# Mobile gantry robot for disk transfer

**Who needs it and why**
- Operators at our hard disk plant carry bare disks between process machines by hand, which marks and charges them.
- The plant's automation group will build and maintain the robot, one for each line refitted: 5 a year.

**What it must do**
- Take disks one by one from a loading place on the robot, and set them in a machine's nest with either face up.
- Disk: 95 mm outside, 25 mm bore, 1.27 mm thick. Touch only its edges, with no more than 25 N a jaw.
- Travel at least 1,650 mm along, 270 mm across and 310 mm up. Carry a disk 1.5 m in 2 s or less.
- Nests lie 1,000 to 1,150 mm above the floor. Their lead-in catches an error of 2 mm.
- Carry 5 kg at the tool face, gripper included. Tool face to ISO 9409-1-31.5-4-M5.
- If power fails, the lift and the disk stay where they are.

**What it must fit**
- It rolls astride a machine 850 mm wide, 900 mm deep and, below its nests, 900 mm high, so nothing may cross the floor between its two sides.
- No more than 3.1 m long, 2.3 m high and 400 kg. It stays upright when tilted 10 degrees.
- Supply: 200 V three-phase, 2 kW, and shop air.
- It has a table for the operator's round disk case, up to 130 mm across, clear of moving parts, where static is drawn off.

**Safety**
- It works inside a fenced cell and must not start with the gate open.
- It stops when someone reaches in beside the machine, from either end, between 200 and 650 mm above the floor.

**Who makes it**
- A special-machine workshop, without moulds or dies. Its edge tumbler takes pieces up to 300 mm; longer edges are broken by hand.

---

**What the bay dictates**

The machine sits between the robot's two sides and nothing may cross the floor, so those sides can meet only overhead. I make one side a wide main frame, with cabinet, console and table, and the other a slim leg. Their tubes stand 1,000 mm apart. The guards on the posts narrow that to 962 mm, which leaves 56 mm on each side of an 850 mm machine.

The first choice is one beam or two. Two beams with a bridge would carry the load between supports, but the front one would stand between the operator and the machine, and both would need rails and a linked drive. With one beam at the rear, a cross ram must reach forward. Ram, column, lift and load come to about 28 kg. Taken all at the lift slide's furthest point, 546 mm ahead of the beam's centre, they give 28 × 9.81 × 0.546 = 150 N m. On rails 102 mm apart that is 1,470 N, or 735 N for each of two blocks. Size 20 blocks carry more than ten times that. One beam it is.

The beam is a 150 × 100 × 4.5 mm steel tube, I = 3.5 million mm⁴. It overhangs the leg, so that disks can be delivered past the machine. With 39 kg of carriage and load 620 mm beyond the leg's centre, and 1,335 mm between risers, it sags 383 × 620² × 1,955 / (3 × 210,000 × 3.5 million) = 0.13 mm. Twist adds about 0.1 mm at the lift. Frame and risers add more, but the nest forgives 2 mm and each station is taught in place.

The leg stands on two casters in line, so only this beam keeps it upright when someone pushes it. A 200 N push at the floor, 1.33 m below the beam, makes 266 N m. I bolt the leg's cap to the beam at two places 325 mm apart, so each bolt group sees about 820 N, and put a gusset under the cap.

**Three slides**

Along the beam I need about 1 m/s. A 20 mm ball screw with 20 mm lead would have to turn at 3,000 rpm, but over 2 m between bearings it whirls near 800 rpm. A steel-cord toothed belt has no such limit. A 400 W servo (1.27 N m) drives a 32-tooth pulley through an 8:1 right-angle gearbox: 1.27 × 8 / 0.0255 = 398 N, about 365 N after losses. The speed is 3,000 / 8 × 0.16 m = 60 m/min, or 1 m/s. Moving 39 kg at 5 m/s² takes 195 N plus drag. The pulley has its own two bearings, so that belt pull stays off the gearbox.

Across and up the strokes are short, 300 and 350 mm, and must stop anywhere, which rules out air cylinders. Both get a 15 × 10 ball screw and a 200 W servo: 2π × 0.64 × 0.9 / 0.01 = 360 N at 500 mm/s. The lift weighs about 13 kg with its load, so it needs 128 N to hang and 65 N more to accelerate at 5 m/s². Held on the screw, that weight is 0.2 N m; the motor's brake holds 1.27 N m. An in-line lift motor with its coupling would make the column about 150 mm taller, so I set the motor beside the screw with a 1:1 belt.

**Turning a disk over**

The hand grips the bore from one face. However the wrist turns, a disk lifted from above goes down with the same face up. A second turning axis on the hand would add weight and cables to the lift. Instead, a turn-over arm on the main frame takes the disk by its rim and holds it while the hand goes round to the other face.

Wrist and arm each get the same drive: a 100 W servo with brake and a 50:1 strain wave reducer with a cross roller bearing, 0.32 × 50 × 0.7 = 11 N m. The whole 5 kg at the finger tips, 145 mm out, asks 7.1 N m, and about 1.7 N m more to reach 180 degrees/s in 0.2 s. The turn-over arm, taken as 3 kg at 230 mm, asks 6.8 N m. Padded pins stop both joints 3 degrees past their range.

Both grippers have 16 mm pistons at 0.1 MPa, so 20 N a jaw, or about 18 N after friction. Their acetal tips and pads have 90 degree grooves that meet only the disk's edges. Double solenoid valves keep their state without power.

**Making five a year from stock**

- Frames, risers and beam are sawn S235 tube and laser-cut plate, welded. Bolted aluminium profile would be quicker to alter, but its joints can slip when the robot is pushed about. The main tubes are 120 × 50 × 3 mm, mitred at the portal corners.
- The beam's rail seats start as square bar. They are welded on, the beam is stress relieved, and only then are seats and shoulders milled in one setting, which removes the welding bow.
- Carriage, ram, column plate and brackets are milled aluminium, with dowels where alignment matters.
- Hoods, deck and cabinet are bent sheet. Where they exceed the tumbler's 300 mm, their edges are broken 0.3 mm by hand.
- Thin walls get rivet nuts. A steel strip is screwed under the beam's overhang.

Guides, screws, motors, gearing, grippers, controls, casters and levelling feet are bought.

**Lines to a moving head**

A drag chain would need a tray along the whole travel. I run the trunk up the main riser, through the beam and out of the leg's riser, then through a free 28 mm conduit to a junction box on the carriage. Eleven lines fill 48% of its 23 mm bore (sum of d² is 256 against 529). Smaller loops go on to column, wrist and hand. Motor and encoder cables run unbroken from drive to motor.

**Putting it together and reaching it later**

Frames are welded and painted, then fitted with casters, feet, cabinet and panels. The beam gets its rails, drive, belt and covers on the bench, takes the leg, and goes onto the main riser. Saddle, ram, column, wrist and hand follow, then the turn-over arm. To change the traverse belt, the clamp is unscrewed from above, with ram lid and junction box lifted. A hatch opens the turn-over box to its motor.

**Check against the brief**

- Travel: met, 1,850 × 300 × 350 mm.
- 1.5 m in 2 s: met by calculation, 1.5 + 0.2 = 1.7 s.
- Nest height: met; the finger tips reach 945 to 1,295 mm.
- Nest error of 2 mm: to be tested on the whole structure.
- Disk edges only: met, at both grippers and on the acetal loading stage. A flat ledge there would touch the outer 1.5 mm of the disk's lower face, so the disk rests in a 45 degree cone that meets only its lower edge.
- 25 N a jaw: met, about 18 N with the regulator left at 0.1 MPa. Turned up to its full 0.2 MPa it would give about 36 N, so its knob must get a lock.
- Either face up: met, through the turn-over arm.
- 5 kg and ISO tool face: met; my hand uses less than 1.5 kg of it.
- Power failure: met for the lift, whose brake holds through its belt; missed for the disk, since the grip lasts only as long as the air pressure. Traverse and ram have no brakes; their drives short the windings, so a moving disk runs on. How far has to be worked out, and the plant asked whether it will do or both motors need brakes. A tank with non-return valve ahead of the regulator must keep the grip when the compressor stops; its size has to be worked out from measured leakage. Safety against a torn lift belt is missed too: 13 kg then drops where hands load the stage, so a spring-applied brake must go on the screw itself. Its size, its switching, its lead and the taller column over it have to be worked out.
- Machine in the bay: met, 962 mm clear for its 850 mm width and 1,050 mm between the curtains for its 900 mm depth. The lowest fixed part above it, the gusset, is 1,217 mm up.
- Length and height: met. It is 2.76 m long, about 2.8 m with the hand pointing out at the far end, and just under 2.1 m high over its cable loop.
- Mass: about 350 kg by estimate, to be weighed.
- Tilt: about 12 degrees at worst by estimate, to be tested. The main portal's casters stand 870 mm apart for this.
- Supply: met; the motors total 1 kW and the 24 V supply 120 W, which even at 70% efficiency draw 1.12 / 0.7 = 1.6 kW of the 2 kW.
- Disk case: met, in a 140 mm ring outside the robot's reach. Beside the beam's riser the ioniser bar would end half a metre behind the ring, so its stalk stands next to the ring and holds it level over the case. The bar is 230 mm long for a 130 mm case, and its points are 174 mm above the deck. The turn-over arm sweeps 285 mm about an axis 422 mm from the stalk, which leaves 137 mm. How well the bar draws static off is to be tested there.
- Gate: met, by a two-channel input to the safety relay.
- Reaching in: met for the height, light curtains at both ends watch 176 to 736 mm. That the slides stand still before a hand gets to them isn't shown: their stopping time has to be measured and the safety distance worked out to ISO 13855.

Some weak spots stay open. The curtains watch only the low opening, so safety above rests on the fence, whose height and distance the plant has yet to confirm. Only the controller keeps column and turn-over arm apart; position switches on both must cut their drives before they meet. The slot in the beam's cover is open to dust and needs sealing lips along both edges. The conduit swings out about 0.3 m behind the frame, and its flexing life is untested; its bends have to be checked against the cables' smallest radius, then cycled before release.

On an uneven floor one caster may carry some 230 kg. At the permitted 400 kg that is 230 × 400 / 350 = 263 kg, 13 kg too much for a 250 kg caster, so all six are rated 400 kg. Their wheels are wider, 40 mm, and not taller: the casters stand 80 mm high, and the curtains start at 176 mm, below the 200 mm asked. The forks measure 53 mm over their axle ends and would cover screws 52 mm apart, so the screws stand 70 mm apart along the sill and go in from below.

The model below doesn't yet have the brake on the lift's screw, the air tank, the regulator's lock, the position switches or the sealing lips, and its release waits for all of them.

design.py (build123d, millimetres) builds the pieces and their assembly, and ends with product, the parts list, where each made piece names the folder of its shop programs. Its other words: bodies: what moves as one, the first standing still; joins: how the copies of a body hold; joints: a tree, each at 0 in the pose drawn; couples: gears, screws, belts and cables; cables: drawn only; order: each copy with the way it comes from, and how far; show: about six seconds of the product at work; yearly: how many are made in a year; spec: the ratings, loads, sizes and flows of such a product; turn: leaves its place by turning; drives: what moves each axis; tools: tool points with their payload; tolerances: datums, sizes and fits that matter, by piece. Part 1 of 6:

FILE: design.py
"""Mobile gantry disk transfer robot: belt-driven traverse, screw-driven cross ram and lift, a wrist, and a turn-over arm on the deck."""

from functools import cache
from math import asin, cos, degrees, pi, radians, sin, sqrt

from build123d import *


def grid(us, vs):
    return [(u, v) for u in us for v in vs]


def both(half, middle=0):
    return (middle - half, middle + half)


def bolt_circle(d, count, start=0):
    return [(d / 2 * cos(radians(start + 360 * k / count)), d / 2 * sin(radians(start + 360 * k / count))) for k in range(count)]


def around(centres, pattern):
    return [(u + du, v + dv) for u, v in centres for du, dv in pattern]


# Screw holes by thread size, and sheet
PITCH = {3: 0.5, 4: 0.7, 5: 0.8, 6: 1, 8: 1.25, 12: 1.75, 16: 2}
CLEAR = {3: 3.4, 4: 4.5, 5: 5.5, 6: 6.6, 8: 9, 12: 14, 16: 18}
SINK = {3: 6.5, 4: 8, 5: 9.5, 6: 11, 8: 14}
RIVET_D, RIVET_L, SHIM_T = {3: 5, 4: 6, 5: 7, 6: 9}, {3: 7, 4: 9, 5: 10, 6: 13}, 1  # rivet nuts and shims
CENTRE = [(0, 0)]
DOWEL_D, DOWEL_L, REAM_STOCK = 5, 12, 0.2
LEAD_IN, RING_PRESS = 0.5, 0.02
COVER_T, HOOD_T, PANEL_T, PLATE_T = 1.5, 2, 1.2, 3
EDGE_BREAK, SAWN_EDGE_R, CORNER_RELIEF = 0.3, 0.2, 10  # tubes and sheets too large or too limp to tumble have their cut edges broken by hand
GLAND_THREAD, LOOP_THREAD, ELBOW_THREAD, GLAND_PITCH, BUTTON_THREAD, PANEL_PLAY = 16, 20, 25, 1.5, 22, 0.4
LEAD_HOLE, PAIR_HOLE, TRUNK_HOLE, BEAM_WAY_D, HAND_HOLE = 9, 22, 50, 44, 70
CONDUIT_D, CONDUIT_BORE, CONDUIT_FLANGE_T, CONDUIT_HOLES = 28, 23, 4, grid([0], both(23))

# Travel
X_RANGE, Y_STROKE, Z_STROKE, JAW_STROKE = (-250, 1600), 300, 350, 5
WRIST_RANGE, TURN_RANGE = (-10, 190), (-150, 120)
WRIST_POSE, TURN_POSE = -14, 8
X_OVERRUN, SCREW_OVERRUN, TURN_OVERRUN, X_BUFFER_L, BUFFER_L = 28, 12, 3, 32, 25
DOG_D, DOG_SLOT, RAIL_SHOULDER = 12, 2, 2
LIMIT_PAST = 1 + DOG_D / 2  # a dog's edge trips its limit sensor 1 past the stroke

# Floor frames
DEPTH, FRAME_LOW, FRAME_TOP = 1050, 90, 950
TUBE_W, TUBE_H, TUBE_WALL = 120, 50, 3
FRAME_X, LEG_X, END_X = -60, 1060, -790
END_W, END_LOW, SILL_L = 100, 150, 860
MID_Y, POST_Z, TOP_RAIL_Z = DEPTH / 2, (FRAME_LOW + FRAME_TOP) / 2, FRAME_TOP - TUBE_H / 2
POST_YS = (TUBE_H / 2, DEPTH - TUBE_H / 2)
TIE_L = FRAME_X - TUBE_W / 2 - END_X - END_W / 2
TIE_X = END_X + END_W / 2 + TIE_L / 2
LOW_TIE_Z, TOP_TIE_Z = END_LOW + TUBE_H / 2, 850
PAD_T, CASTER_PLATE_T, CASTER_D, CASTER_W, CASTER_AXLE_D, CASTER_TRAIL = 10, 3, 60, 40, 10, 25
PAD_Z = FRAME_LOW - PAD_T
CASTER_HOLES = grid(both(26), both(35))  # the screws pass the fork from below
FRAME_FEET, FRAME_CASTER_YS = both(330), both(435, MID_Y)  # the main portal's casters stand outside its feet
LEG_FEET, END_FEET, FOOT_LIFT = both(435), both(400), 30
FEET = [(x, MID_Y + y) for x, ys in ((FRAME_X, FRAME_FEET), (LEG_X, LEG_FEET), (END_X, END_FEET)) for y in ys]
CASTERS = grid([FRAME_X], FRAME_CASTER_YS) + grid([LEG_X], both(265, MID_Y)) + grid([END_X], both(300, MID_Y))

# Risers and pedestal
BEAM_Y, BEAM_Z, RISER_X, RISER_W = 940, 1332, -275, 120
FLANGE_L, FLANGE_T, RISER_PAD_T = 190, 12, 15
FLANGE_HOLES = grid(both(77), both(40))
FLANGE_Z, CAP_Z = FRAME_TOP + RISER_PAD_T, BEAM_Z - RISER_PAD_T - FLANGE_T
RISER_Z = FLANGE_Z + FLANGE_T
CAP_REACH, GUSSET_L, GUSSET_H, GUSSET_T = 325, 290, 88, 10
RISER_OUTLET = (-20, 150)
BEAM_PAD_XS = (RISER_X, LEG_X, LEG_X - CAP_REACH)
PEDESTAL_X, PEDESTAL_Y, PEDESTAL_D, PEDESTAL_TOP = -231, 315, 100, 1283

# Hoods, console and deck
HOOD_LOW, HOOD_TOP, NOSE_Y, NOSE_TOP = 875, 1112, -30, 928
SLOPE_Y = NOSE_Y + HOOD_TOP - NOSE_TOP
NOTCH, HOOD_TAIL, HOOD_W, HOOD_X = (215, 255), 1080, TUBE_W + SHIM_T, LEG_X - SHIM_T / 2
HOOD_SCREWS, CONSOLE_SCREWS = (235, 885, 990), (90, 180)
SIDE_HOOD_XS, SIDE_HOOD_LIP, SIDE_HOOD_SCREW_Y = both(35), 32, 233
CONSOLE_X = (-410, FRAME_X + TUBE_W / 2 + HOOD_T)
CONSOLE_LIP_SCREWS = grid((-380, -270, -160), [860])
SCREEN_AT, SCREEN_W, KEYPAD_AT, KEYPAD_W, BEZEL_H = (-272, 192), 180, (-80, 192), 120, 100
BUTTONS = grid((-142, -187, -232), [35]) + grid((-232, -187, -142, -97), [95])
STOP_AT = (-40, 95)  # the upper row stands a little higher, so that its contact blocks clear the top rail
CONTACT_W, CONTACT_H, CONTACT_D = 40, 30, 45
DECK_Z, DECK_X, DECK_T = 1040, (-900, -123), 2
END_PILLAR_YS, BEARER_PILLAR_X, REAR_PILLAR_X = (-330, 0, 330), -450, -148
PILLARS = grid([END_X], [MID_Y + y for y in END_PILLAR_YS]) + grid([BEARER_PILLAR_X], (PEDESTAL_Y, BEAM_Y)) + [(REAR_PILLAR_X, BEAM_Y)]
NEST_AT, STAGE_AT, LAMP_AT, STALK_AT = (-655, 150), (-28, 295), (-563, 420), (-627, 290)
NEST_HOLES, STAGE_HOLES, STAGE_STEM, STAGE_LEDGE, STAGE_H = bolt_circle(165, 3, 90), bolt_circle(36, 3, 60), 15, 28, 33
STALK_T, STALK_HOLES = 6, grid((-64, -38), [0])
IONISER_AT, IONISER_HOLES = (-140, 212), grid([0], both(14))  # over the middle of the nest ring
DECK_LIP_SCREWS, IONISER_WAY = grid([-133], (480, 740, 1020)), (-653, 400)
PANEL_WAYS = grid((125, 390), [865])
SIDE_PANEL_X, SIDE_PANEL_SCREWS = -58, grid([-42], (-380, 0, 380))

# Light curtains on the four portal posts
CURTAIN_X, CURTAIN_Z, CURTAIN_W, GUARD_L = 45, 456, 30, 650
CURTAIN_HOLES = grid([0], both(294))

# Control cabinet
CABINET_X, CABINET_W, CABINET_D, CABINET_H, CABINET_LIP = -360, 340, 150, 620, 24
CABINET_Y, CABINET_Z = CABINET_D - 2 * HOOD_T, END_LOW + TUBE_H
CABINET_SCREW_XS, CABINET_LIP_Z = both(130), 636
DIN_ZS, DIN_L, DIN_H, DIN_HOLES = (550, 200), 320, 7.5, grid((-150, 0, 150), [0])
DIN_UNITS = {  # x, rail, width, height, depth, poles
    "Breaker": (-132.5, 0, 54, 84, 70, 3), "Noise filter": (-80, 0, 50, 96, 80, 3), "Contactor 1": (-32, 0, 45, 78, 95, 4), "Contactor 2": (13.5, 0, 45, 78, 95, 4),
    "Safety relay": (59, 0, 45, 96, 112, 6), "Control breaker": (100, 0, 36, 84, 70, 2), "Power supply": (138.5, 0, 40, 96, 112, 4),
    "Mains block": (-138, 1, 42, 56, 45, 6), "PLC": (-38, 1, 150, 90, 95, 8), "Terminal block": (98, 1, 108, 56, 45, 12),
}
DRIVE_PLUGS, DRIVE_PLUG_H = {"mains": (-9, 25), "motor": (-9, -45), "control": (10, 15), "encoder": (10, -50)}, 12
DRIVES, DRIVE_HOLES = grid(range(-135, 66, 50), [380]), grid([0], both(80))
FAN_AT, FAN_HOLES = (-30, 70), grid(both(35.75), both(35.75))
TRUNK_AT, MAINS_AT, SIGNAL_AT, X_BOARD_AT, EARTH_AT, GUARD_AT = (100, 70), (-125, 70), (125, 455), (125, 360), (35, 130), (125, 285)
SERVICE_WAY, GROMMET_D, FRAME_EARTH_X, LUG_T = (-90, 130), 60, -590, 1
SERVICE_X, SERVICE_Z = (-815, -562), (315, 560)
SERVICE_SCREWS = grid((-800, -760), (335, 540))
ISOLATOR_AT, HOST_AT, SERVICE_EARTH = (-670, 490), (-660, 375), (-715, 340)
REGULATOR_Z, REGULATOR_HOLES, REGULATOR_D = 290, grid(both(12), [30]), 53
AIR_INLET, AIR_OUTLETS = [(0, -28)], grid((24, 40), [-28])
BOARD_L, BOARD_W, BOARD_T, BOARD_HOLES, SPACER_H = 70, 50, 1.6, grid(both(20), both(30)), 8
BOARD_PLUGS = grid((-14, 0, 14), [20]) + [(0, -27)]

# Beam; its origin is the middle of the tube's top face at x = 0
BEAM_X, BEAM_W, BEAM_H, BEAM_WALL, BEAM_END_T = (-580, 1850), 150, 100, 4.5, 10
COVER_Z, COVER_SLOT, COVER_POST = (-92, 73), 56, 20
COVER_Y = BEAM_W / 2 + COVER_POST + COVER_T
DRIVE_COVER_X, DRIVE_COVER_TOP, DRIVE_POST_X = (BEAM_X[0] - BEAM_END_T, -356), 190, -470
COVER_MID, COVER_L = (DRIVE_COVER_X[1] + BEAM_X[1]) / 2, BEAM_X[1] - DRIVE_COVER_X[1] - 2
COVER_POST_XS, COVER_SCREW_ZS, COVER_SCREW_SLOT = (-948, -40, 948), (-67, 33), 30
STRIP_X, STRIP_Y, STRIP_W, STRIP_T = (1160, 1730), -46, 40, 8
STRIP_HOLES = grid(range(1195, 1700, 125), [STRIP_Y])

# Traverse drive and guides
SEAT_W, SEAT_H, SEAT_SHOULDER, X_GAUGE, X_RAIL_W, X_RAIL_MID, X_RAIL_L, RAIL_PITCH = 25, 19, 3, both(51), 20, 745, 2200, 60
X_RAIL_HOLES = range(20 - X_RAIL_L // 2, X_RAIL_L // 2, RAIL_PITCH)
X_GUIDE_H, X_RAIL_FLOOR, X_BLOCK_HOLES = 30, 9, grid(both(18), both(16))
PULLEY_X, IDLER_X, BELT_Z, BELT_W, BELT_T, BELT_PITCH = -530, 1795, 27.5, 25, 2.5, 5
X_TEETH, Z_TEETH, X_RATIO, PITCH_LINE = 32, 20, 8, 0.57
X_PULLEY_R, Z_PULLEY_R = (round(teeth * BELT_PITCH / pi / 2 - PITCH_LINE, 2) for teeth in (X_TEETH, Z_TEETH))
BELT_TOOTH = 2.1  # HTD 5M
IDLER_R = X_PULLEY_R - BELT_TOOTH  # the tips of the belt's teeth run on the idler's plain track
BRACKET_H, BRACKET_ROOF, BRACKET_FLANGE, BRACKET_L, BRACKET_W, DRIVE_FOOT_T = 57, 43, 22, 80, 142, 12
DRIVE_FOOT_HOLES, DRIVE_DOWELS = grid([20], both(44)), grid([-20], both(44))
HUB_D, HUB_BEARING_D, HUB_BEARING_W = 25, 37, 7  # two 6805 bearings take the belt's pull off the gearbox
BRACKET_SLOTS, JACK_HOLES = grid(both(24), both(61)), grid(both(44), [BELT_Z])
BRACKET_WASHER_T = 1.6  # ISO 7089 M6 washers bridge the slots
GEARBOX_HOLES, GEARBOX_PILOT, GEARBOX_INPUT = bolt_circle(52, 4, 45), 40, (55, 85)
IDLER_BASE_T, IDLER_HOLES, AXLE_BORE = 9, grid((-18, 34), both(33)), 14
AXLE_FOOT_D = AXLE_BORE - 0.06
MOTOR_WAY, MOTOR_WAY_D, BEAM_EARTH = (-420, 48), 32, (-462, 42)
CARRIAGE_X, CARRIAGE_ENDS, CARRIAGE_T, NECK_H, SADDLE_T = 80, (-130, 110), 15, 29, 30
X_BLOCKS, X_BUFFERS = grid((-95, 78), X_GAUGE), grid(both(13), [60])
STOP_X, STOP_L, STOP_W = CARRIAGE_X + CARRIAGE_ENDS[0] + X_RANGE[0] - X_OVERRUN - X_BUFFER_L, 80, 42
NECK_HOLES, NECK_DOWELS = grid((-105, 0, 95), both(13)), [(-25, 0), (55, 8)]
CLAMP_X, CLAMP_L, CLAMP_H, CLAMP_HOLES, CLAMP_PLATE_HOLES = -9, 92, 44, grid(both(38), [-5]), grid(both(41), (-39, -5))
CLAMP_GRIP = 10
SENSOR_T, SENSOR_HOLE, SENSOR_TAIL, SENSOR_FLOOR, DOG_L, DOG_ROOM = 8, 14, 26, 4, 14, 24
X_SENSOR_Y, X_LEAD_WAY, SENSOR_PAD_T, X_DOG_PITCH = 6, 42, 6, 14
X_DOGS, X_DOG_Z = grid((0, *both(X_DOG_PITCH)), [X_SENSOR_Y]), SENSOR_PAD_T + DOG_ROOM - SEAT_H - X_GUIDE_H  # three in a row cover a limit sensor up to the buffer
X_SENSORS = grid([CARRIAGE_X + CLAMP_X + x for x in (X_RANGE[0] - X_DOG_PITCH - LIMIT_PAST, 0, X_RANGE[1] + X_DOG_PITCH + LIMIT_PAST)], [X_SENSOR_Y])

# Servo flanges, size 15 guides and 15 x 10 ball screws
MOTOR_HOLES, MOTOR_PILOT, SMALL_MOTOR_HOLES, SMALL_PILOT, MOTOR_FLANGE_T = bolt_circle(70, 4, 45), 50, bolt_circle(46, 2, 45), 30, 6
RAIL_L, Z_RAIL_L, RAIL_W, GUIDE_H, RAIL_FLOOR, BLOCK_HOLES = 480, 500, 15, 24, 8, grid(both(13), both(13))
RAIL_HOLES, Z_RAIL_HOLES = range(30 - RAIL_L // 2, RAIL_L // 2, RAIL_PITCH), range(10 - Z_RAIL_L // 2, Z_RAIL_L // 2, RAIL_PITCH)
LEAD, NUT_D, NUT_FLANGE_T, NUT_HOLES = 10, 28, 10, bolt_circle(38, 4, 45)  # DIN 69051-5 flange, held by four of its six holes
THRUST_D, END_BEARING_D, BEARING_W, HOUSING_T, CAP_HOLES = 28, 26, 8, 20, grid(both(14), both(14))
WAVE_WASHER_T = 1  # lets the screw's far bearing float; a flat ring of the fitted height
THRUST_SEAT_L = 2 * BEARING_W - 0.2  # the pair stands proud, so that its cap clamps it

# Cross ram
RAM_X, RAM_Y, RAM_W, RAM_H, RAM_WALL = -65, -200, 140, 80, 10
RAM_LOW, RAM_FLOOR, RAM_TOP = -RAIL_SHOULDER, RAM_WALL - RAIL_SHOULDER, RAM_H - RAIL_SHOULDER
Y_GAUGE, Y_AXIS_Z, Y_BUFFER_Z, Y_NUT_L, Y_NUT_W, TONGUE_W = both(40), 45, 17, 32, 44, 118
Y_BLOCKS, Y_BLOCK_GRIP = around([(RAM_X, RAM_Y)], grid(Y_GAUGE, (50, 135))), 10
Y_NUT_Y = BUFFER_L + SCREW_OVERRUN
Y_HOUSING_Y = 2 * Y_NUT_Y + Y_NUT_L + Y_STROKE
Y_SCREW_L = Y_HOUSING_Y + THRUST_SEAT_L - 2 * BEARING_W
Y_FOOT_HOLES, Y_HOUSING_HOLES, MOTOR_PLATE_T, COUPLING_Y = grid(both(15), (42, 56)), grid(both(31), both(10, Y_AXIS_Z)), 12, 442
Y_FOOT_T, RAM_WAY_D = 11, 22
RAM_FLANGE_HOLES = grid(both(65), (31, 69))
RAM_FRONT_HOLES, RAM_DOWELS = RAM_FLANGE_HOLES + grid(both(51), [3]), grid(both(65), [50])
RAM_WAYS, RAM_OUTLET, LID_HOLES = grid(both(44), [58]), (-48, 58), grid(both(65), (30, 240, 450))
Y_SENSORS = grid([Y_NUT_Y + Y_NUT_L / 2 + y for y in (-LIMIT_PAST, 55, Y_STROKE + LIMIT_PAST)], [Y_AXIS_Z])
JUNCTION_X, JUNCTION_Y, JUNCTION_H, JUNCTION_LIP = (15, 135), (-60, 90), 93, 18
JUNCTION_SCREWS = grid((35, 115), (-71, 101))
JUNCTION_TOPS, JUNCTION_REAR, JUNCTION_EARTH, SADDLE_EARTH = [(92, 55), (40, -30)], (85, 45), (40, 40), (72, -40)

# Column
COLUMN_X, COLUMN_Z, COLUMN_T, COLUMN_D = 132, -37, 12, 102
STEP_XS, STEP_ZS, COLUMN_WINDOW = (-209, -167, -117, -42, 43), (124, 328, 418, 523), (45, 128)
COLUMN_SCREWS = {"right": (165, 490), "left": (20, 95), "step": (290,)}
Z_GAUGE, Z_RAIL_MID = both(20), 232
Z_BLOCKS = grid(Z_GAUGE, (30, 90))
SLIDE_W, SLIDE_T, SLIDE_Z = 74, 20, (-22, 483)
SLIDE_Y = -GUIDE_H - SLIDE_T / 2
Z_AXIS_Y, Z_FOOT_Z, Z_HEAD_Z, Z_HEAD_T, Z_BUFFER_X = -68, 38, 506, 14, 33
Z_NUT_Z = (Z_FOOT_Z + HOUSING_T + BUFFER_L + SCREW_OVERRUN + Z_STROKE, Z_HEAD_Z - BUFFER_L - SCREW_OVERRUN)
Z_SCREW_Z = Z_FOOT_Z + THRUST_SEAT_L
Z_FOOT_HOLES, Z_FOOT_DOWELS = [(-68, 14), (-47, 6)], [(-68, 5), (-47, 15)]
Z_HEAD_XS, Z_TAB_HOLES, Z_TAB_T = both(25), grid(both(29), [476]), 9
Z_MOTOR_X, Z_MOTOR_PLATE_T, Z_MOTOR_SLOTS, Z_BELT_Z, Z_BELT_W = -110, 6, grid([52], both(22)), 12, 10
Z_DOG_Z, Z_EAR_W = 492, 20
Z_SENSORS = grid([0], (Z_DOG_Z + LIMIT_PAST, Z_DOG_Z - 20, Z_DOG_Z - Z_STROKE - LIMIT_PAST))
COLUMN_BOARDS, COLUMN_INLET, COLUMN_EARTH, COVER_EARTH = [(-136, 270), (-80, 360)], (-70, -62), (-78, 250), (-70, 225)

# Wrist box; its origin is the middle of the slide's lower end
WRIST_W, WRIST_Y, WRIST_H, WRIST_PLATE_T, WRIST_DROP, GEAR_Y = 140, (-61, 123), 120, 12, 65, -17
SLIDE_END_HOLES, WRIST_SCREW_YS, WRIST_INLET, WRIST_OUTLET = grid(both(29), [2]), (-40, 102), (43, 72), (95, -100)

# Strain wave joints of wrist and turn-over arm; the units' pilots and hole circles are assumed
GEAR_T, GEAR_W, GEAR_EDGE_XS, WAVE_RATIO = 12, 110, both(46), 50
REDUCER_PILOT, REDUCER_FLANGE_T, REDUCER_L = 56, 10, 32
REDUCER_HOLES, OUTPUT_HOLES = bolt_circle(75, 8, 22.5), bolt_circle(50, 6)
TOOL_L, TOOL_DISC_T, TOOL_WINDOW = 22, 7, 65
TOOL_HOLES, TOOL_DOWEL, TOOL_PILOT = bolt_circle(31.5, 4, 45), [(0, 15.75)], 20  # ISO 9409-1-31.5-4-M5
LUG_ANGLE, LUG_W, LUG_R = 110, 14, 50  # the flange's lug meets two padded pins
STOP_R, STOP_PIN_D, STOP_NECK_D, STOP_RING_D, STOP_RING_Z = 49, 12, 8, 14, (31.5, 39.5)
STOP_LEAD = TURN_OVERRUN + degrees(asin((LUG_W + STOP_RING_D) / 2 / STOP_R))
WRIST_STOPS, TURN_STOPS = ([bolt_circle(2 * STOP_R, 1, pose + LUG_ANGLE + end + lead)[0] for end, lead in zip(ends, both(STOP_LEAD))]
                           for pose, ends in ((WRIST_POSE, WRIST_RANGE), (TURN_POSE, TURN_RANGE)))

# Hand and grippers
HAND_W, HAND_Y, HAND_D, HAND_T, HAND_WALL_T = 67, (-30, 103), 84, 10, 12
HAND_WALL_YS, HAND_COVER_YS, HAND_GRIPPER_Z, HAND_VALVE, HAND_GLAND = (-22, 22, 62), (-15, 85), 47, (62, 36), (-2, 62)
HAND_TUBE_WAYS, HAND_INLET, HAND_SKIN = grid((78, 92), [68]), (85, 22), COVER_T + 0.5
GRIPPER_H, JAW_TOP, GRIPPER_HOLES, JAW_HOLES, GRIPPER_PORTS = 33, 41, grid(both(25), [0]), grid((19, 29), [0]), grid(both(18), [12])
VALVE_HOLES, VALVE_T = [(-9, -8), (9, 8)], 15
JAW_W, JAW_PLAY, FINGER_L, FINGER_T, FINGER_CHEEK, JAW_SPARE = 14, 0.1, 67, 6, 1.5, 0.5  # the pads meet the disk with this much of the jaw's stroke to spare
DISK_D, DISK_BORE, DISK_T = 95, 25, 1.27
VEE_H, VEE_DEPTH, VEE_FLAT, PAD_ROOT_D, TIP_HOLES = 7, 2, 0.6, 9, grid([9], both(3.5))  # 90 degree grooves that touch only the disk's edges
VEE_SEAT = (DISK_T - VEE_FLAT) / 2
TIP_ROOT_R = round(DISK_BORE / 2 - VEE_SEAT, 2)

# Turn-over unit; its origin is the middle of the pedestal's top
TURN_X, TURN_Y, TURN_H, TURN_BASE_T = (-63, 88), (-120, 126), 218, 10
TURN_AXIS, TURN_SCREW_YS, TURN_GLAND = (26, -76, 157), (-100, 105), (-25, 30)
TURN_HATCH_HOLES = grid([12], TURN_SCREW_YS)
TURN_WAY, TURN_GEAR_HOLES = (-20, 15), [(TURN_AXIS[0] + x, TURN_AXIS[1] + GEAR_T / 2) for x in GEAR_EDGE_XS]
ARM_L, ARM_W, ARM_T, ARM_CLIP_Y, ARM_END_XS = 200, 60, 25, 142, both(18)
HEAD_Y, HEAD_T, HEAD_COVER_END, HEAD_COVER_Z, HEAD_SCREWS = (-45, 300), 20, 190, (8, 62), grid((-25, 170), [13])
HEAD_GRIPPER_Y, HEAD_VALVE_Y, HEAD_GLAND_Z, DISK_REACH, RIM_FINGER_L = 272, 110, 40, 90, 210
RIM_CENTRE = [(JAW_STROKE - JAW_SPARE, DISK_REACH)]
RIM_PADS = around(RIM_CENTRE, bolt_circle(DISK_D + PAD_ROOT_D + 2 * VEE_SEAT, 6, -30)[:2])

# Bought units
PULLEY_SET_Z, WAVE_SET_Z, HUB_SET_Z = 10, 3.5, 18
ELBOW_Z, ELBOW_L, WRIST_ELBOW_Z, WRIST_ELBOW_L, CONDUIT_Z, CONDUIT_L = 32, 36, 19, 26, 38, 48
LOOP_GLAND_H, GLAND_H, CLIP_EYE = 52, 25, (12.5, 7.5)
UNIT_DEPTH, BEZEL_T, DRIVE_TAB, DRIVE_D, FAN_T, SOLE_T = 32, 4, 4, 115, 25, 3

# Frames of the links
WAYS = {"+x": (1, 0, 0), "-x": (-1, 0, 0), "+y": (0, 1, 0), "-y": (0, -1, 0), "+z": (0, 0, 1), "-z": (0, 0, -1)}
FACING_FRONT, QUARTER, HALF, OVER = Rot(90, 0, 0), Rot(0, 0, 90), Rot(0, 0, 180), Rot(180, 0, 0)
FLOOR = Pos(0, 0, 0)
SLOPE = Pos(0, NOSE_Y, NOSE_TOP) * Rot(45, 0, 0)
HOOD = Pos(0, 0, HOOD_LOW)
CABINET = Pos(CABINET_X, CABINET_Y, CABINET_Z)
BACK_PANEL = CABINET * FACING_FRONT
STALK = Pos(*STALK_AT, DECK_Z)
IONISER = Pos(-STALK_T, *IONISER_AT)
REGULATOR = Pos(END_X + END_W / 2, POST_YS[0], REGULATOR_Z)
MAINS_PLUG = Pos(-70, 1620, 20) * Rot(0, 0, -25) * Rot(-90, 0, 0)  # the cord runs on across the floor; it ends behind the main frame
POST_TURNS = [(FRAME_X, 0, Rot(0, 0, 0)), (FRAME_X, 1, OVER), (LEG_X, 0, Rot(0, 180, 0)), (LEG_X, 1, HALF)]
CURTAINS = [Pos(x, POST_YS[k], CURTAIN_Z) * turn * Pos(CURTAIN_X, -TUBE_H / 2, 0) for x, k, turn in POST_TURNS]
BEAM = Pos(0, BEAM_Y, BEAM_Z + BEAM_H)
BEAM_COVERS = [BEAM * Pos(COVER_MID, 0, 0) * turn for turn in (FLOOR, HALF)]
COVER_POSTS = [at * Pos(x, 0, 0) for at in BEAM_COVERS for x in COVER_POST_XS] + [BEAM * Pos(DRIVE_POST_X, 0, 0) * turn for turn in (FLOOR, HALF)]
X_DRIVE, IDLER = BEAM * Pos(PULLEY_X, 0, 0), BEAM * Pos(IDLER_X, 0, 0)
GEARBOX = X_DRIVE * Pos(0, 0, BRACKET_H)
X_MOTOR = GEARBOX * Pos(GEARBOX_INPUT[0], 0, GEARBOX_INPUT[1]) * Rot(0, -90, 0)
CARRIAGE = BEAM * Pos(CARRIAGE_X, 0, SEAT_H + X_GUIDE_H)
CLAMP = CARRIAGE * Pos(CLAMP_X, 0, 0)
SADDLE = CARRIAGE * Pos(0, 0, NECK_H + SADDLE_T)
RAM = SADDLE * Pos(RAM_X, RAM_Y, GUIDE_H)
Y_BRACKET = RAM * Pos(0, Y_NUT_Y, 0)
Y_NUT = RAM * Pos(0, Y_NUT_Y, Y_AXIS_Z) * FACING_FRONT
Y_SCREW = RAM * Pos(0, Y_SCREW_L, Y_AXIS_Z) * FACING_FRONT
Y_MOTOR = RAM * Pos(0, RAIL_L + MOTOR_PLATE_T, Y_AXIS_Z) * FACING_FRONT * QUARTER
COLUMN = RAM * Pos(COLUMN_X, -COLUMN_T, COLUMN_Z)
Z_AXIS = COLUMN * Pos(0, Z_AXIS_Y, 0)
Z_SCREW, Z_NUT = Z_AXIS * Pos(0, 0, Z_SCREW_Z), Z_AXIS * Pos(0, 0, Z_NUT_Z[0]) * OVER
Z_MOTOR = Z_AXIS * Pos(Z_MOTOR_X, 0, Z_FOOT_Z) * Rot(0, 180, 0)
WRIST_BOX = COLUMN * Pos(0, SLIDE_Y, SLIDE_Z[0])
WRIST = WRIST_BOX * Pos(0, GEAR_Y, -WRIST_DROP) * FACING_FRONT
TURN_BOX = Pos(PEDESTAL_X, PEDESTAL_Y, PEDESTAL_TOP)
TURN = TURN_BOX * Pos(*TURN_AXIS) * FACING_FRONT
OUTPUTS = [at * Rot(0, 0, pose) for at, pose in ((WRIST, WRIST_POSE), (TURN, TURN_POSE))]
HAND, ARM = (at * Pos(0, 0, REDUCER_L + TOOL_L) for at in OUTPUTS)
HEAD = ARM * Pos(0, ARM_L, ARM_T / 2) * Rot(-90, 0, 0)
GRIPPERS = [HAND * Pos(-HAND_W / 2, 0, HAND_GRIPPER_Z) * Rot(0, -90, 0), HEAD * Pos(0, HEAD_GRIPPER_Y, HEAD_T) * HALF]
JAWS = [at * turn for at in GRIPPERS for turn in (FLOOR, HALF)]
RIM_FACE = HEAD * Pos(0, HEAD_GRIPPER_Y, HEAD_T + JAW_TOP + FINGER_T + FINGER_CHEEK)
HAND_VALVE_SEAT = Pos(HAND_WALL_T - HAND_W / 2, *HAND_VALVE) * Rot(0, 90, 0)
VALVES = [HAND * HAND_VALVE_SEAT, HEAD * Pos(0, HEAD_VALVE_Y, HEAD_T)]
BOARDS = [BACK_PANEL * Pos(*X_BOARD_AT)] + [COLUMN * FACING_FRONT * Pos(*at) for at in COLUMN_BOARDS]
RISER_ELBOW = Pos(RISER_OUTLET[0], RISER_W / 2, RISER_OUTLET[1]) * Rot(-90, 0, 0) * Rot(0, 0, -60)
JUNCTION_ELBOW = Pos(JUNCTION_REAR[0], JUNCTION_Y[1], JUNCTION_REAR[1]) * Rot(-90, 0, 0)
SENSORS = ([BEAM * Pos(*at, SENSOR_PAD_T) for at in X_SENSORS]
           + [RAM * Pos(RAM_W / 2 - RAM_WALL, *at) * Rot(0, -90, 0) * QUARTER for at in Y_SENSORS]
           + [COLUMN * FACING_FRONT * Pos(*at) * HALF for at in Z_SENSORS])


# Features, each added to the piece that is being built


def seats(way, level, points=CENTRE, frame=FLOOR):
    """Places on a face that looks toward `way`; the points are given in the other two axes."""
    k = "xyz".index(way[1])
    return [frame * Plane((*p[:k], level, *p[k:]), WAYS["+y" if k == 0 else "+x"], WAYS[way]).location for p in points]


def across(axis, level):
    return {"x": Plane.YZ.offset(level), "y": Plane.XZ.offset(-level), "z": Plane.XY.offset(level)}[axis]


def block(x, y, z, mode=Mode.ADD):
    with Locations((sum(x) / 2, sum(y) / 2, sum(z) / 2)):
        Box(abs(x[1] - x[0]), abs(y[1] - y[0]), abs(z[1] - z[0]), mode=mode)


def oblong(u, v):
    return [(u[0], v[0]), (u[1], v[0]), (u[1], v[1]), (u[0], v[1])]


def prism(axis, span, outline, radius=0, mode=Mode.ADD):
    """An outline with rounded corners, extruded along an axis."""
    with BuildSketch(across(axis, span[0])) as section:
        Polygon(*outline, align=None)
        if radius:
            fillet(section.vertices(), radius)
    extrude(section.sketch, span[1] - span[0], dir=WAYS["+" + axis], mode=mode)


def boss(axis, span, d, points=CENTRE, mode=Mode.ADD):
    with Locations(*seats("+" + axis, sum(span) / 2, points)):
        Cylinder(d / 2, abs(span[1] - span[0]), mode=mode)


def holes(axis, span, d, points=CENTRE):
    boss(axis, span, d, points, Mode.SUBTRACT)


def slots(span, length, width, points, axis="z"):
    with BuildSketch(across(axis, span[0])) as section:
        with Locations(*points):
            SlotOverall(length, width)
    extrude(section.sketch, span[1] - span[0], dir=WAYS["+" + axis], mode=Mode.SUBTRACT)


def blind(places, d, depth):
    with Locations(*places):
        Cylinder(d / 2, depth, align=(Align.CENTER, Align.CENTER, Align.MAX), mode=Mode.SUBTRACT)


def tapped(places, size, depth):
    """Blind threads, with the core hole three pitches deeper."""
    blind(places, size, depth)
    blind(places, size - PITCH[size], depth + 3 * PITCH[size])


def dowel_holes(places, depth=DOWEL_L / 2):
    blind(places, DOWEL_D, depth)
    blind(places, DOWEL_D - REAM_STOCK, depth + 1)


def counterbored(places, size, through, sunk=None):
    blind(places, CLEAR[size], through)
    blind(places, SINK[size], sunk or size + 0.5)


def bore(places, d, depth):
    """A fitted seat with its lead-in."""
    blind(places, d, depth)
    with Locations(*places):
        Cone(d / 2, d / 2 + LEAD_IN, LEAD_IN, align=(Align.CENTER, Align.CENTER, Align.MAX), mode=Mode.SUBTRACT)


def turned(profile):
    """A half section of (radius, height) points, revolved about z."""
    with BuildSketch(Plane.XZ) as section:
        Polygon(*profile, align=None)
    revolve(section.sketch, Axis.Z)


def hexagon(span, flats, mode=Mode.ADD):
    prism("z", span, bolt_circle(flats * 2 / sqrt(3), 6), mode=mode)


def tube(axis, span, u, v, wall=TUBE_WALL, side_view=None):
    """Box section, sawn square or to its outline as seen along x; the ends are deburred by hand before welding."""
    prism(axis, span, oblong(u, v), 2 * wall)
    prism(axis, span, oblong((u[0] + wall, u[1] - wall), (v[0] + wall, v[1] - wall)), wall, Mode.SUBTRACT)
    if side_view:
        prism("x", (u[0] - wall, u[1] + wall), side_view, mode=Mode.INTERSECT)
    fillet([edge for end in faces() if end.inner_wires() for edge in end.edges()], SAWN_EDGE_R)


def mitred_tube(axis, length, width, outside):
    """A side of a portal, along y or z; `outside` is the sign of its long face."""
    long, short, face = length / 2, length / 2 - TUBE_H, outside * TUBE_H / 2
    outline = [(-long, face), (long, face), (short, -face), (-short, -face)]
    tube(axis, both(long), both(width / 2), both(TUBE_H / 2), side_view=outline if axis == "y" else [p[::-1] for p in outline])


def folded(axis, span, path, t):
    """A strip bent at an inner radius of one thickness; the metal lies to the left of the path."""
    face = [Vector(*p) for p in path]
    runs = [(b - a).normalized() for a, b in zip(face, face[1:])]
    lefts = [Vector(-run.Y, run.X) for run in runs]
    back = [p + (m + n) * (t / (1 + m.dot(n))) for p, m, n in zip(face, lefts[:1] + lefts, lefts + lefts[-1:])]
    with BuildSketch(across(axis, span[0])) as section:
        Polygon(*face, *back[::-1], align=None)
        for k in range(1, len(face) - 1):
            inner, outer = (back[k], face[k]) if lefts[k - 1].dot(runs[k]) > 0 else (face[k], back[k])
            fillet(section.vertices().sort_by_distance(inner)[0], t)
            fillet(section.vertices().sort_by_distance(outer)[0], 2 * t)
    extrude(section.sketch, span[1] - span[0], dir=WAYS["+" + axis])


def pan(floor, x, y, z, t, without=()):
    """A folded box of these outer sizes: its floor on one side, open opposite, with corner gaps of 0.4."""
    size, deep = {"x": x, "y": y, "z": z}, floor[1]
    bottom, rim = size[deep][::-1] if floor[0] == "+" else size[deep]
    flat = (bottom + (2 * t if rim > bottom else -2 * t), rim)
    for wall in (w for w in WAYS if w[1] != deep and w not in without):
        along = next(a for a in "xyz" if a not in (deep, wall[1]))
        face, inward = (size[wall[1]][1], -t) if wall[0] == "+" else (size[wall[1]][0], t)
        bend, ear = ([end + (0 if sign + along in without else way * inset) for end, sign, way in zip(size[along], "-+", (1, -1))] for inset in (2 * t, t + 0.3))
        path = [(sum(size[wall[1]]) - face - 2 * inward * (("-" if wall[0] == "+" else "+") + wall[1] not in without), bottom), (face, bottom), (face, rim)]
        path = path if wall[1] < deep else [p[::-1] for p in path]
        turns_left = (Vector(*path[1]) - Vector(*path[0])).cross(Vector(*path[2]) - Vector(*path[1])).Z > 0
        folded(along, bend, path if turns_left else path[::-1], t)
        block(**{along: ear, deep: flat, wall[1]: (face, face + inward)})


def break_edges(t, size):
    """Chamfers a sheet's outline and windows on both faces, up to its corner reliefs; a size of 0 leaves it as cut."""
    if size:
        rims = [face for face in faces() if 2 * face.area < t * sum(edge.length for edge in face.edges())]
        chamfer([edge for rim in rims for edge in rim.edges().filter_by(GeomType.LINE) if edge.length > CORNER_RELIEF], size)


def conduit_holes(elbow, wall):
    blind([elbow], CONDUIT_BORE + 3, wall)
    blind(seats("+z", 0, CONDUIT_HOLES, elbow), RIVET_D[4], wall)


def vee_profile(root):
    """The half section of a rim with a V groove."""
    lip, (low, high) = root + VEE_DEPTH, both(VEE_FLAT / 2, VEE_H / 2)
    return [(lip, 0), (lip, low - VEE_DEPTH), (root, low), (root, high), (lip, high + VEE_DEPTH), (lip, VEE_H)]


def above_hood_foot(points):
    return [(y, z - HOOD_LOW) for y, z in points]


# Floor frames


def make_portal_post():
    with BuildPart() as post:
        mitred_tube("z", FRAME_TOP - FRAME_LOW, TUBE_W, -1)
        heights = [way * (CURTAIN_Z - POST_Z + z) for _, z in CURTAIN_HOLES for way in (1, -1)]
        holes("y", (-TUBE_H / 2, 0), RIVET_D[4], grid([CURTAIN_X], heights))
        holes("y", (-TUBE_H / 2, 0), LEAD_HOLE, [(CURTAIN_X, 0)])
    return post.part


def make_leg_sill():
    with BuildPart() as sill:
        mitred_tube("y", DEPTH, TUBE_W, -1)
        holes("z", both(TUBE_H / 2), CLEAR[16], grid([0], LEG_FEET))
    return sill.part


def make_frame_sill():
    with BuildPart() as sill:
        mitred_tube("y", DEPTH, TUBE_W, -1)
        holes("z", both(TUBE_H / 2), CLEAR[16], grid([0], FRAME_FEET))
        holes("z", (0, TUBE_H / 2), RIVET_D[4], SIDE_PANEL_SCREWS)
    return sill.part


def make_leg_top_rail():
    with BuildPart() as rail:
        mitred_tube("y", DEPTH, TUBE_W, 1)
        holes("x", both(TUBE_W / 2), RIVET_D[5], [(y - MID_Y, 0) for y in HOOD_SCREWS])
        holes("z", (0, TUBE_H / 2), TRUNK_HOLE, [(0, BEAM_Y - MID_Y)])
    return rail.part


def make_frame_top_rail():
    with BuildPart() as rail:
        mitred_tube("y", DEPTH, TUBE_W, 1)
        holes("x", (0, TUBE_W / 2), RIVET_D[5], [(y - MID_Y, 0) for y in CONSOLE_SCREWS])
        holes("z", (0, TUBE_H / 2), RIVET_D[5], grid(SIDE_HOOD_XS, [SIDE_HOOD_SCREW_Y - MID_Y]))
        holes("z", (-TUBE_H / 2, 0), RIVET_D[4], SIDE_PANEL_SCREWS)
        holes("x", (-TUBE_W / 2, 0), PAIR_HOLE)  # light curtain leads
    return rail.part


def make_end_post():
    with BuildPart() as post:
        mitred_tube("z", FRAME_TOP - END_LOW, END_W, -1)
    return post.part


def make_service_post():
    middle = (FRAME_TOP + END_LOW) / 2
    with BuildPart() as post:
        add(make_end_post())
        holes("y", (-TUBE_H / 2, 0), RIVET_D[5], around([(-END_X, -middle)], SERVICE_SCREWS))
        holes("x", (0, END_W / 2), RIVET_D[4], around([(0, REGULATOR_Z - middle)], REGULATOR_HOLES))
    return post.part


def make_end_rail():
    with BuildPart() as rail:
        mitred_tube("y", DEPTH, END_W, -1)
        holes("z", both(TUBE_H / 2), CLEAR[16], grid([0], END_FEET))
    return rail.part


def make_end_sill():
    with BuildPart() as sill:
        tube("y", both(SILL_L / 2), both(END_W / 2), both((END_LOW - FRAME_LOW) / 2))
        holes("z", both(END_W / 2), CLEAR[16], grid([0], END_FEET))
    return sill.part


def make_sill_cap():
    with BuildPart() as cap:
        prism("z", (0, PLATE_T), oblong(both(END_W / 2 - 1), both((END_LOW - FRAME_LOW) / 2 - 1)), 5)
    return cap.part


def make_rear_tie():
    with BuildPart() as tie:
        tube("x", both(TIE_L / 2), both(TUBE_H / 2), both(TUBE_H / 2))
        holes("z", (-TUBE_H / 2, 0), CLEAR[5])  # vent
    return tie.part


def make_front_tie():
    with BuildPart() as tie:
        add(make_rear_tie())
        holes("z", (0, TUBE_H / 2), RIVET_D[5], [(CABINET_X - TIE_X + x, 0) for x in CABINET_SCREW_XS])
        holes("z", (0, TUBE_H / 2), RIVET_D[4], [(FRAME_EARTH_X - TIE_X, 0)])
    return tie.part


def make_top_tie():
    screws = CONSOLE_LIP_SCREWS + [(CABINET_X + x, CABINET_Z + CABINET_LIP_Z) for x in CABINET_SCREW_XS]
    with BuildPart() as tie:
        add(make_rear_tie())
        holes("y", (-TUBE_H / 2, 0), RIVET_D[5], around([(-TIE_X, -TOP_TIE_Z)], screws))
    return tie.part


def bearer(way_x):
    with BuildPart() as member:
        tube("x", both(TIE_L / 2), both(TUBE_W / 2), both(TUBE_H / 2))
        holes("z", both(TUBE_H / 2), TRUNK_HOLE, [(way_x - TIE_X, 0)])
    return member.part


def make_riser_bearer():
    return bearer(RISER_X)


def make_pedestal_bearer():
    return bearer(PEDESTAL_X)


def make_deck_pillar():
    height = DECK_Z - DECK_T - FRAME_TOP
    with BuildPart() as pillar:
        boss("z", (0, height), 16)
        tapped(seats("+z", height), 5, 11)
    return pillar.part


def make_caster_pad():
    with BuildPart() as pad:
        prism("z", (0, PAD_T), oblong(both(39), both(48)), 5)
        holes("z", (0, PAD_T), 8, CASTER_HOLES)
    return pad.part


def make_foot_pad():
    with BuildPart() as pad:
        prism("z", (0, PAD_T), oblong(both(24), both(24)), 5)
        holes("z", (0, PAD_T), 16)
    return pad.part


# Risers


def flange_plate(t, hole_d):
    with BuildPart() as plate:
        prism("z", (0, t), oblong(both(FLANGE_L / 2), both(RISER_W / 2)), 5)
        holes("z", (0, t), hole_d, FLANGE_HOLES)
        holes("z", (0, t), TRUNK_HOLE)
    return plate.part


def make_frame_pad():
    return flange_plate(RISER_PAD_T, 12)


def make_riser_flange():
    return flange_plate(FLANGE_T, CLEAR[12])


def make_main_riser():
    with BuildPart() as riser:
        tube("z", (0, CAP_Z - RISER_Z), both(RISER_W / 2), both(RISER_W / 2))
    return riser.part


def make_leg_riser():
    with BuildPart() as riser:
        add(make_main_riser())
        conduit_holes(RISER_ELBOW, TUBE_WALL)
    return riser.part


def make_leg_cap(edge_break=EDGE_BREAK):
    with BuildPart() as cap:
        prism("z", (0, FLANGE_T), oblong((-CAP_REACH - FLANGE_L / 2, FLANGE_L / 2), both(RISER_W / 2)), 5)
        holes("z", (0, FLANGE_T), CLEAR[12], around([(0, 0), (-CAP_REACH, 0)], FLANGE_HOLES))
        holes("z", (0, FLANGE_T), TRUNK_HOLE)
        break_edges(FLANGE_T, edge_break)
    return cap.part


def make_gusset():
    with BuildPart() as gusset:
        prism("y", both(GUSSET_T / 2), [(0, 0), (-GUSSET_L, 0), (-GUSSET_L, -10), (0, -GUSSET_H)])
    return gusset.part


def make_pedestal():
    with BuildPart() as pedestal:
        tube("z", (0, PEDESTAL_TOP - RISER_Z), both(RISER_W / 2), both(PEDESTAL_D / 2))
    return pedestal.part


# Hoods, console, deck and panels


def make_hood_cheek(edge_break=EDGE_BREAK):
    riser = BEAM_Y - RISER_W / 2
    outline = [(NOSE_Y, HOOD_LOW), (HOOD_TAIL, HOOD_LOW), (HOOD_TAIL, FLANGE_Z), (riser, FLANGE_Z), (riser, HOOD_TOP), (NOTCH[1], HOOD_TOP),
               (NOTCH[1], FRAME_TOP), (NOTCH[0], FRAME_TOP), (NOTCH[0], HOOD_TOP), (SLOPE_Y, HOOD_TOP), (NOSE_Y, NOSE_TOP)]
    with BuildPart() as cheek:
        prism("x", both(HOOD_T / 2), above_hood_foot(outline), 2 * HOOD_T)
        holes("x", both(HOOD_T), CLEAR[5], grid(HOOD_SCREWS, [TOP_RAIL_Z - HOOD_LOW]))
        break_edges(HOOD_T, edge_break)
    return cheek.part


def nose_path():
    return [(NOTCH[0], FRAME_TOP + 1), (NOTCH[0], HOOD_TOP), (SLOPE_Y, HOOD_TOP), (NOSE_Y, NOSE_TOP), (NOSE_Y, HOOD_LOW)]


def hood_strip(path, edge_break=0):
    with BuildPart() as strip:
        folded("x", both(HOOD_W / 2), above_hood_foot(path), HOOD_T)
        break_edges(HOOD_T, edge_break)
    return strip.part


def make_hood_nose():
    return hood_strip(nose_path() + [(-2, HOOD_LOW)])


def make_hood_top(edge_break=EDGE_BREAK):
    rear = BEAM_Y - FLANGE_L / 2 - 5
    return hood_strip([(rear, FRAME_TOP + 1), (rear, HOOD_TOP), (NOTCH[1], HOOD_TOP), (NOTCH[1], FRAME_TOP + 1)], edge_break)


def make_hood_tail():
    return hood_strip([(HOOD_TAIL, HOOD_LOW), (HOOD_TAIL, FLANGE_Z), (BEAM_Y + FLANGE_L / 2 + 3, FLANGE_Z)])


def make_side_hood(edge_break=EDGE_BREAK):
    half, height, length = TUBE_W / 2 + COVER_T, HOOD_TOP - FRAME_TOP, DEPTH - NOTCH[1]
    deck = DECK_Z - FRAME_TOP
    with BuildPart() as hood:
        pan("+z", both(half), (0, length), (0, height), COVER_T)
        block((-half, -half + COVER_T), (0, length), (0, deck + 2 * COVER_T), Mode.SUBTRACT)
        block(both(half), (0, COVER_T), (0, 2 * COVER_T), Mode.SUBTRACT)
        folded("x", both(half - COVER_T - 0.3), [(0, 20), (0, COVER_T), (-SIDE_HOOD_LIP, COVER_T)], COVER_T)
        folded("y", (COVER_T + 0.3, length - COVER_T - 0.3), [(-half, deck + 20), (-half, deck + COVER_T), (-half - 18, deck + COVER_T)], COVER_T)
        holes("z", (0, COVER_T), CLEAR[6], grid(SIDE_HOOD_XS, [SIDE_HOOD_SCREW_Y - NOTCH[1]]))
        holes("z", (deck, deck + COVER_T), CLEAR[3], around([(-FRAME_X, -NOTCH[1])], DECK_LIP_SCREWS))
        holes("z", (height - COVER_T, height), CLEAR[4], around([(STAGE_AT[0] - FRAME_X, STAGE_AT[1] - NOTCH[1])], STAGE_HOLES))
        break_edges(COVER_T, edge_break)
    return hood.part


def make_console_cheek():
    with BuildPart() as cheek:
        prism("x", both(HOOD_T / 2), above_hood_foot(nose_path()[1:] + [(NOTCH[0], HOOD_LOW)]), 2 * HOOD_T)
        holes("x", both(HOOD_T), CLEAR[5], grid(CONSOLE_SCREWS, [TOP_RAIL_Z - HOOD_LOW]))
    return cheek.part


def bezel_holes(width):
    return grid(both(width / 2 - 5), both(BEZEL_H / 2 - 5))


def make_console_panel(edge_break=EDGE_BREAK):
    slope = HOOD.inverse() * SLOPE
    with BuildPart() as panel:
        folded("x", (CONSOLE_X[0] + HOOD_T, CONSOLE_X[1] - HOOD_T), above_hood_foot(nose_path() + [(-8, HOOD_LOW)]), HOOD_T)
        folded("x", (CONSOLE_X[0] + HOOD_T, -TUBE_W - 10), [(-20, 0), (-HOOD_T, 0), (-HOOD_T, -24)], HOOD_T)
        holes("y", (-HOOD_T, 0), CLEAR[6], above_hood_foot(CONSOLE_LIP_SCREWS))
        blind(seats("+z", 0, BUTTONS + [STOP_AT], slope), BUTTON_THREAD + PANEL_PLAY, HOOD_T)  # IEC 60947-5-1, 22 mm
        for at, width in ((SCREEN_AT, SCREEN_W), (KEYPAD_AT, KEYPAD_W)):
            with Locations(slope * Pos(*at)):
                Box(width - 20, BEZEL_H - 20, 2 * HOOD_T, mode=Mode.SUBTRACT)
            blind(seats("+z", 0, around([at], bezel_holes(width)), slope), RIVET_D[3], HOOD_T)
        break_edges(HOOD_T, edge_break)
    return panel.part

def make_deck(edge_break=EDGE_BREAK):
    top, apron = (-DECK_T, 0), (905 - DECK_Z, 0)
    with BuildPart() as deck:
        pan("+z", DECK_X, (NOSE_Y, DEPTH + 5), apron, DECK_T, without=["+x"])
        block((CONSOLE_X[0] - 2, 0), (NOSE_Y, NOTCH[0] + 2), apron, Mode.SUBTRACT)
        prism("z", top, oblong(both(FLANGE_L / 2 + 3, RISER_X), both(RISER_W / 2 + 3, BEAM_Y)), 5, Mode.SUBTRACT)
        prism("z", top, oblong(both(FLANGE_L / 2 + 3, PEDESTAL_X), both(RISER_W / 2 + 3, PEDESTAL_Y)), 5, Mode.SUBTRACT)
        holes("z", top, CLEAR[6], PILLARS + around([STALK_AT], STALK_HOLES))
        holes("z", top, CLEAR[4], around([NEST_AT], NEST_HOLES))
        holes("z", top, RIVET_D[3], DECK_LIP_SCREWS)
        holes("z", top, BUTTON_THREAD + PANEL_PLAY, [LAMP_AT])
        holes("z", top, LEAD_HOLE, [IONISER_WAY])
        break_edges(DECK_T, edge_break)
    return deck.part


def make_nest_ring():
    with BuildPart() as ring:
        turned([(70, 0), (95, 0), (95, 13), (93, 15), (73, 15), (70, 12)])
        tapped(seats("-z", 0, NEST_HOLES), 4, 11)
    return ring.part


def make_disk_stage():
    edge, floor = DISK_D / 2, STAGE_LEDGE - 8
    with BuildPart() as stage:  # a steep cone leads the disk on to one of 45 degrees that meets only its lower edge, with room under it for the finger tips
        turned([(11, 0), (25, 0), (25, STAGE_STEM), (54, STAGE_STEM), (54, STAGE_H - 1), (53, STAGE_H), (edge + 3.5, STAGE_H),
                (edge + 0.2, STAGE_LEDGE + 0.2), (edge - 1.5, STAGE_LEDGE - 1.5), (edge - 1.5, floor), (11, floor)])
        tapped(seats("-z", 0, STAGE_HOLES), 4, 12)
    return stage.part


def make_ioniser_stalk():
    y, z = IONISER_AT
    with BuildPart() as stalk:
        folded("y", both(16), [(-76, 0), (0, 0), (0, 40)], STALK_T)
        prism("x", (-STALK_T, 0), [(-16, 40), (16, 40), (16, z + 24), (y - 24, z + 24), (y - 24, z - 24), (-16, z - 24)])
        blind(seats("-x", 0, IONISER_HOLES, IONISER), CLEAR[4], STALK_T)
        holes("z", (0, STALK_T), CLEAR[6], STALK_HOLES)
    return stalk.part


def make_side_panel(edge_break=EDGE_BREAK):
    half = (FRAME_TOP - FRAME_LOW) / 2 - TUBE_H
    with BuildPart() as panel:
        folded("y", both(MID_Y - TUBE_H - 5), [(SIDE_PANEL_X + 26, half - SHIM_T), (SIDE_PANEL_X, half - SHIM_T), (SIDE_PANEL_X, -half), (SIDE_PANEL_X + 26, -half)], PANEL_T)
        holes("z", both(half), CLEAR[5], SIDE_PANEL_SCREWS)
        holes("x", both(5, SIDE_PANEL_X), PAIR_HOLE, around([(-MID_Y, -POST_Z)], PANEL_WAYS))
        break_edges(PANEL_T, edge_break)
    return panel.part


def curtain_guard(back, front, edge_break):
    with BuildPart() as guard:
        folded("z", both(GUARD_L / 2), [(-back, -1), (-back, -CURTAIN_W - COVER_T), (front, -CURTAIN_W - COVER_T)], COVER_T)
        holes("y", both(5, -CURTAIN_W), CLEAR[4], CURTAIN_HOLES)
        break_edges(COVER_T, edge_break)
    return guard.part


def make_frame_guard(edge_break=EDGE_BREAK):
    return curtain_guard(25, 35, edge_break)


def make_leg_guard(edge_break=EDGE_BREAK):
    return curtain_guard(75, 33, edge_break)
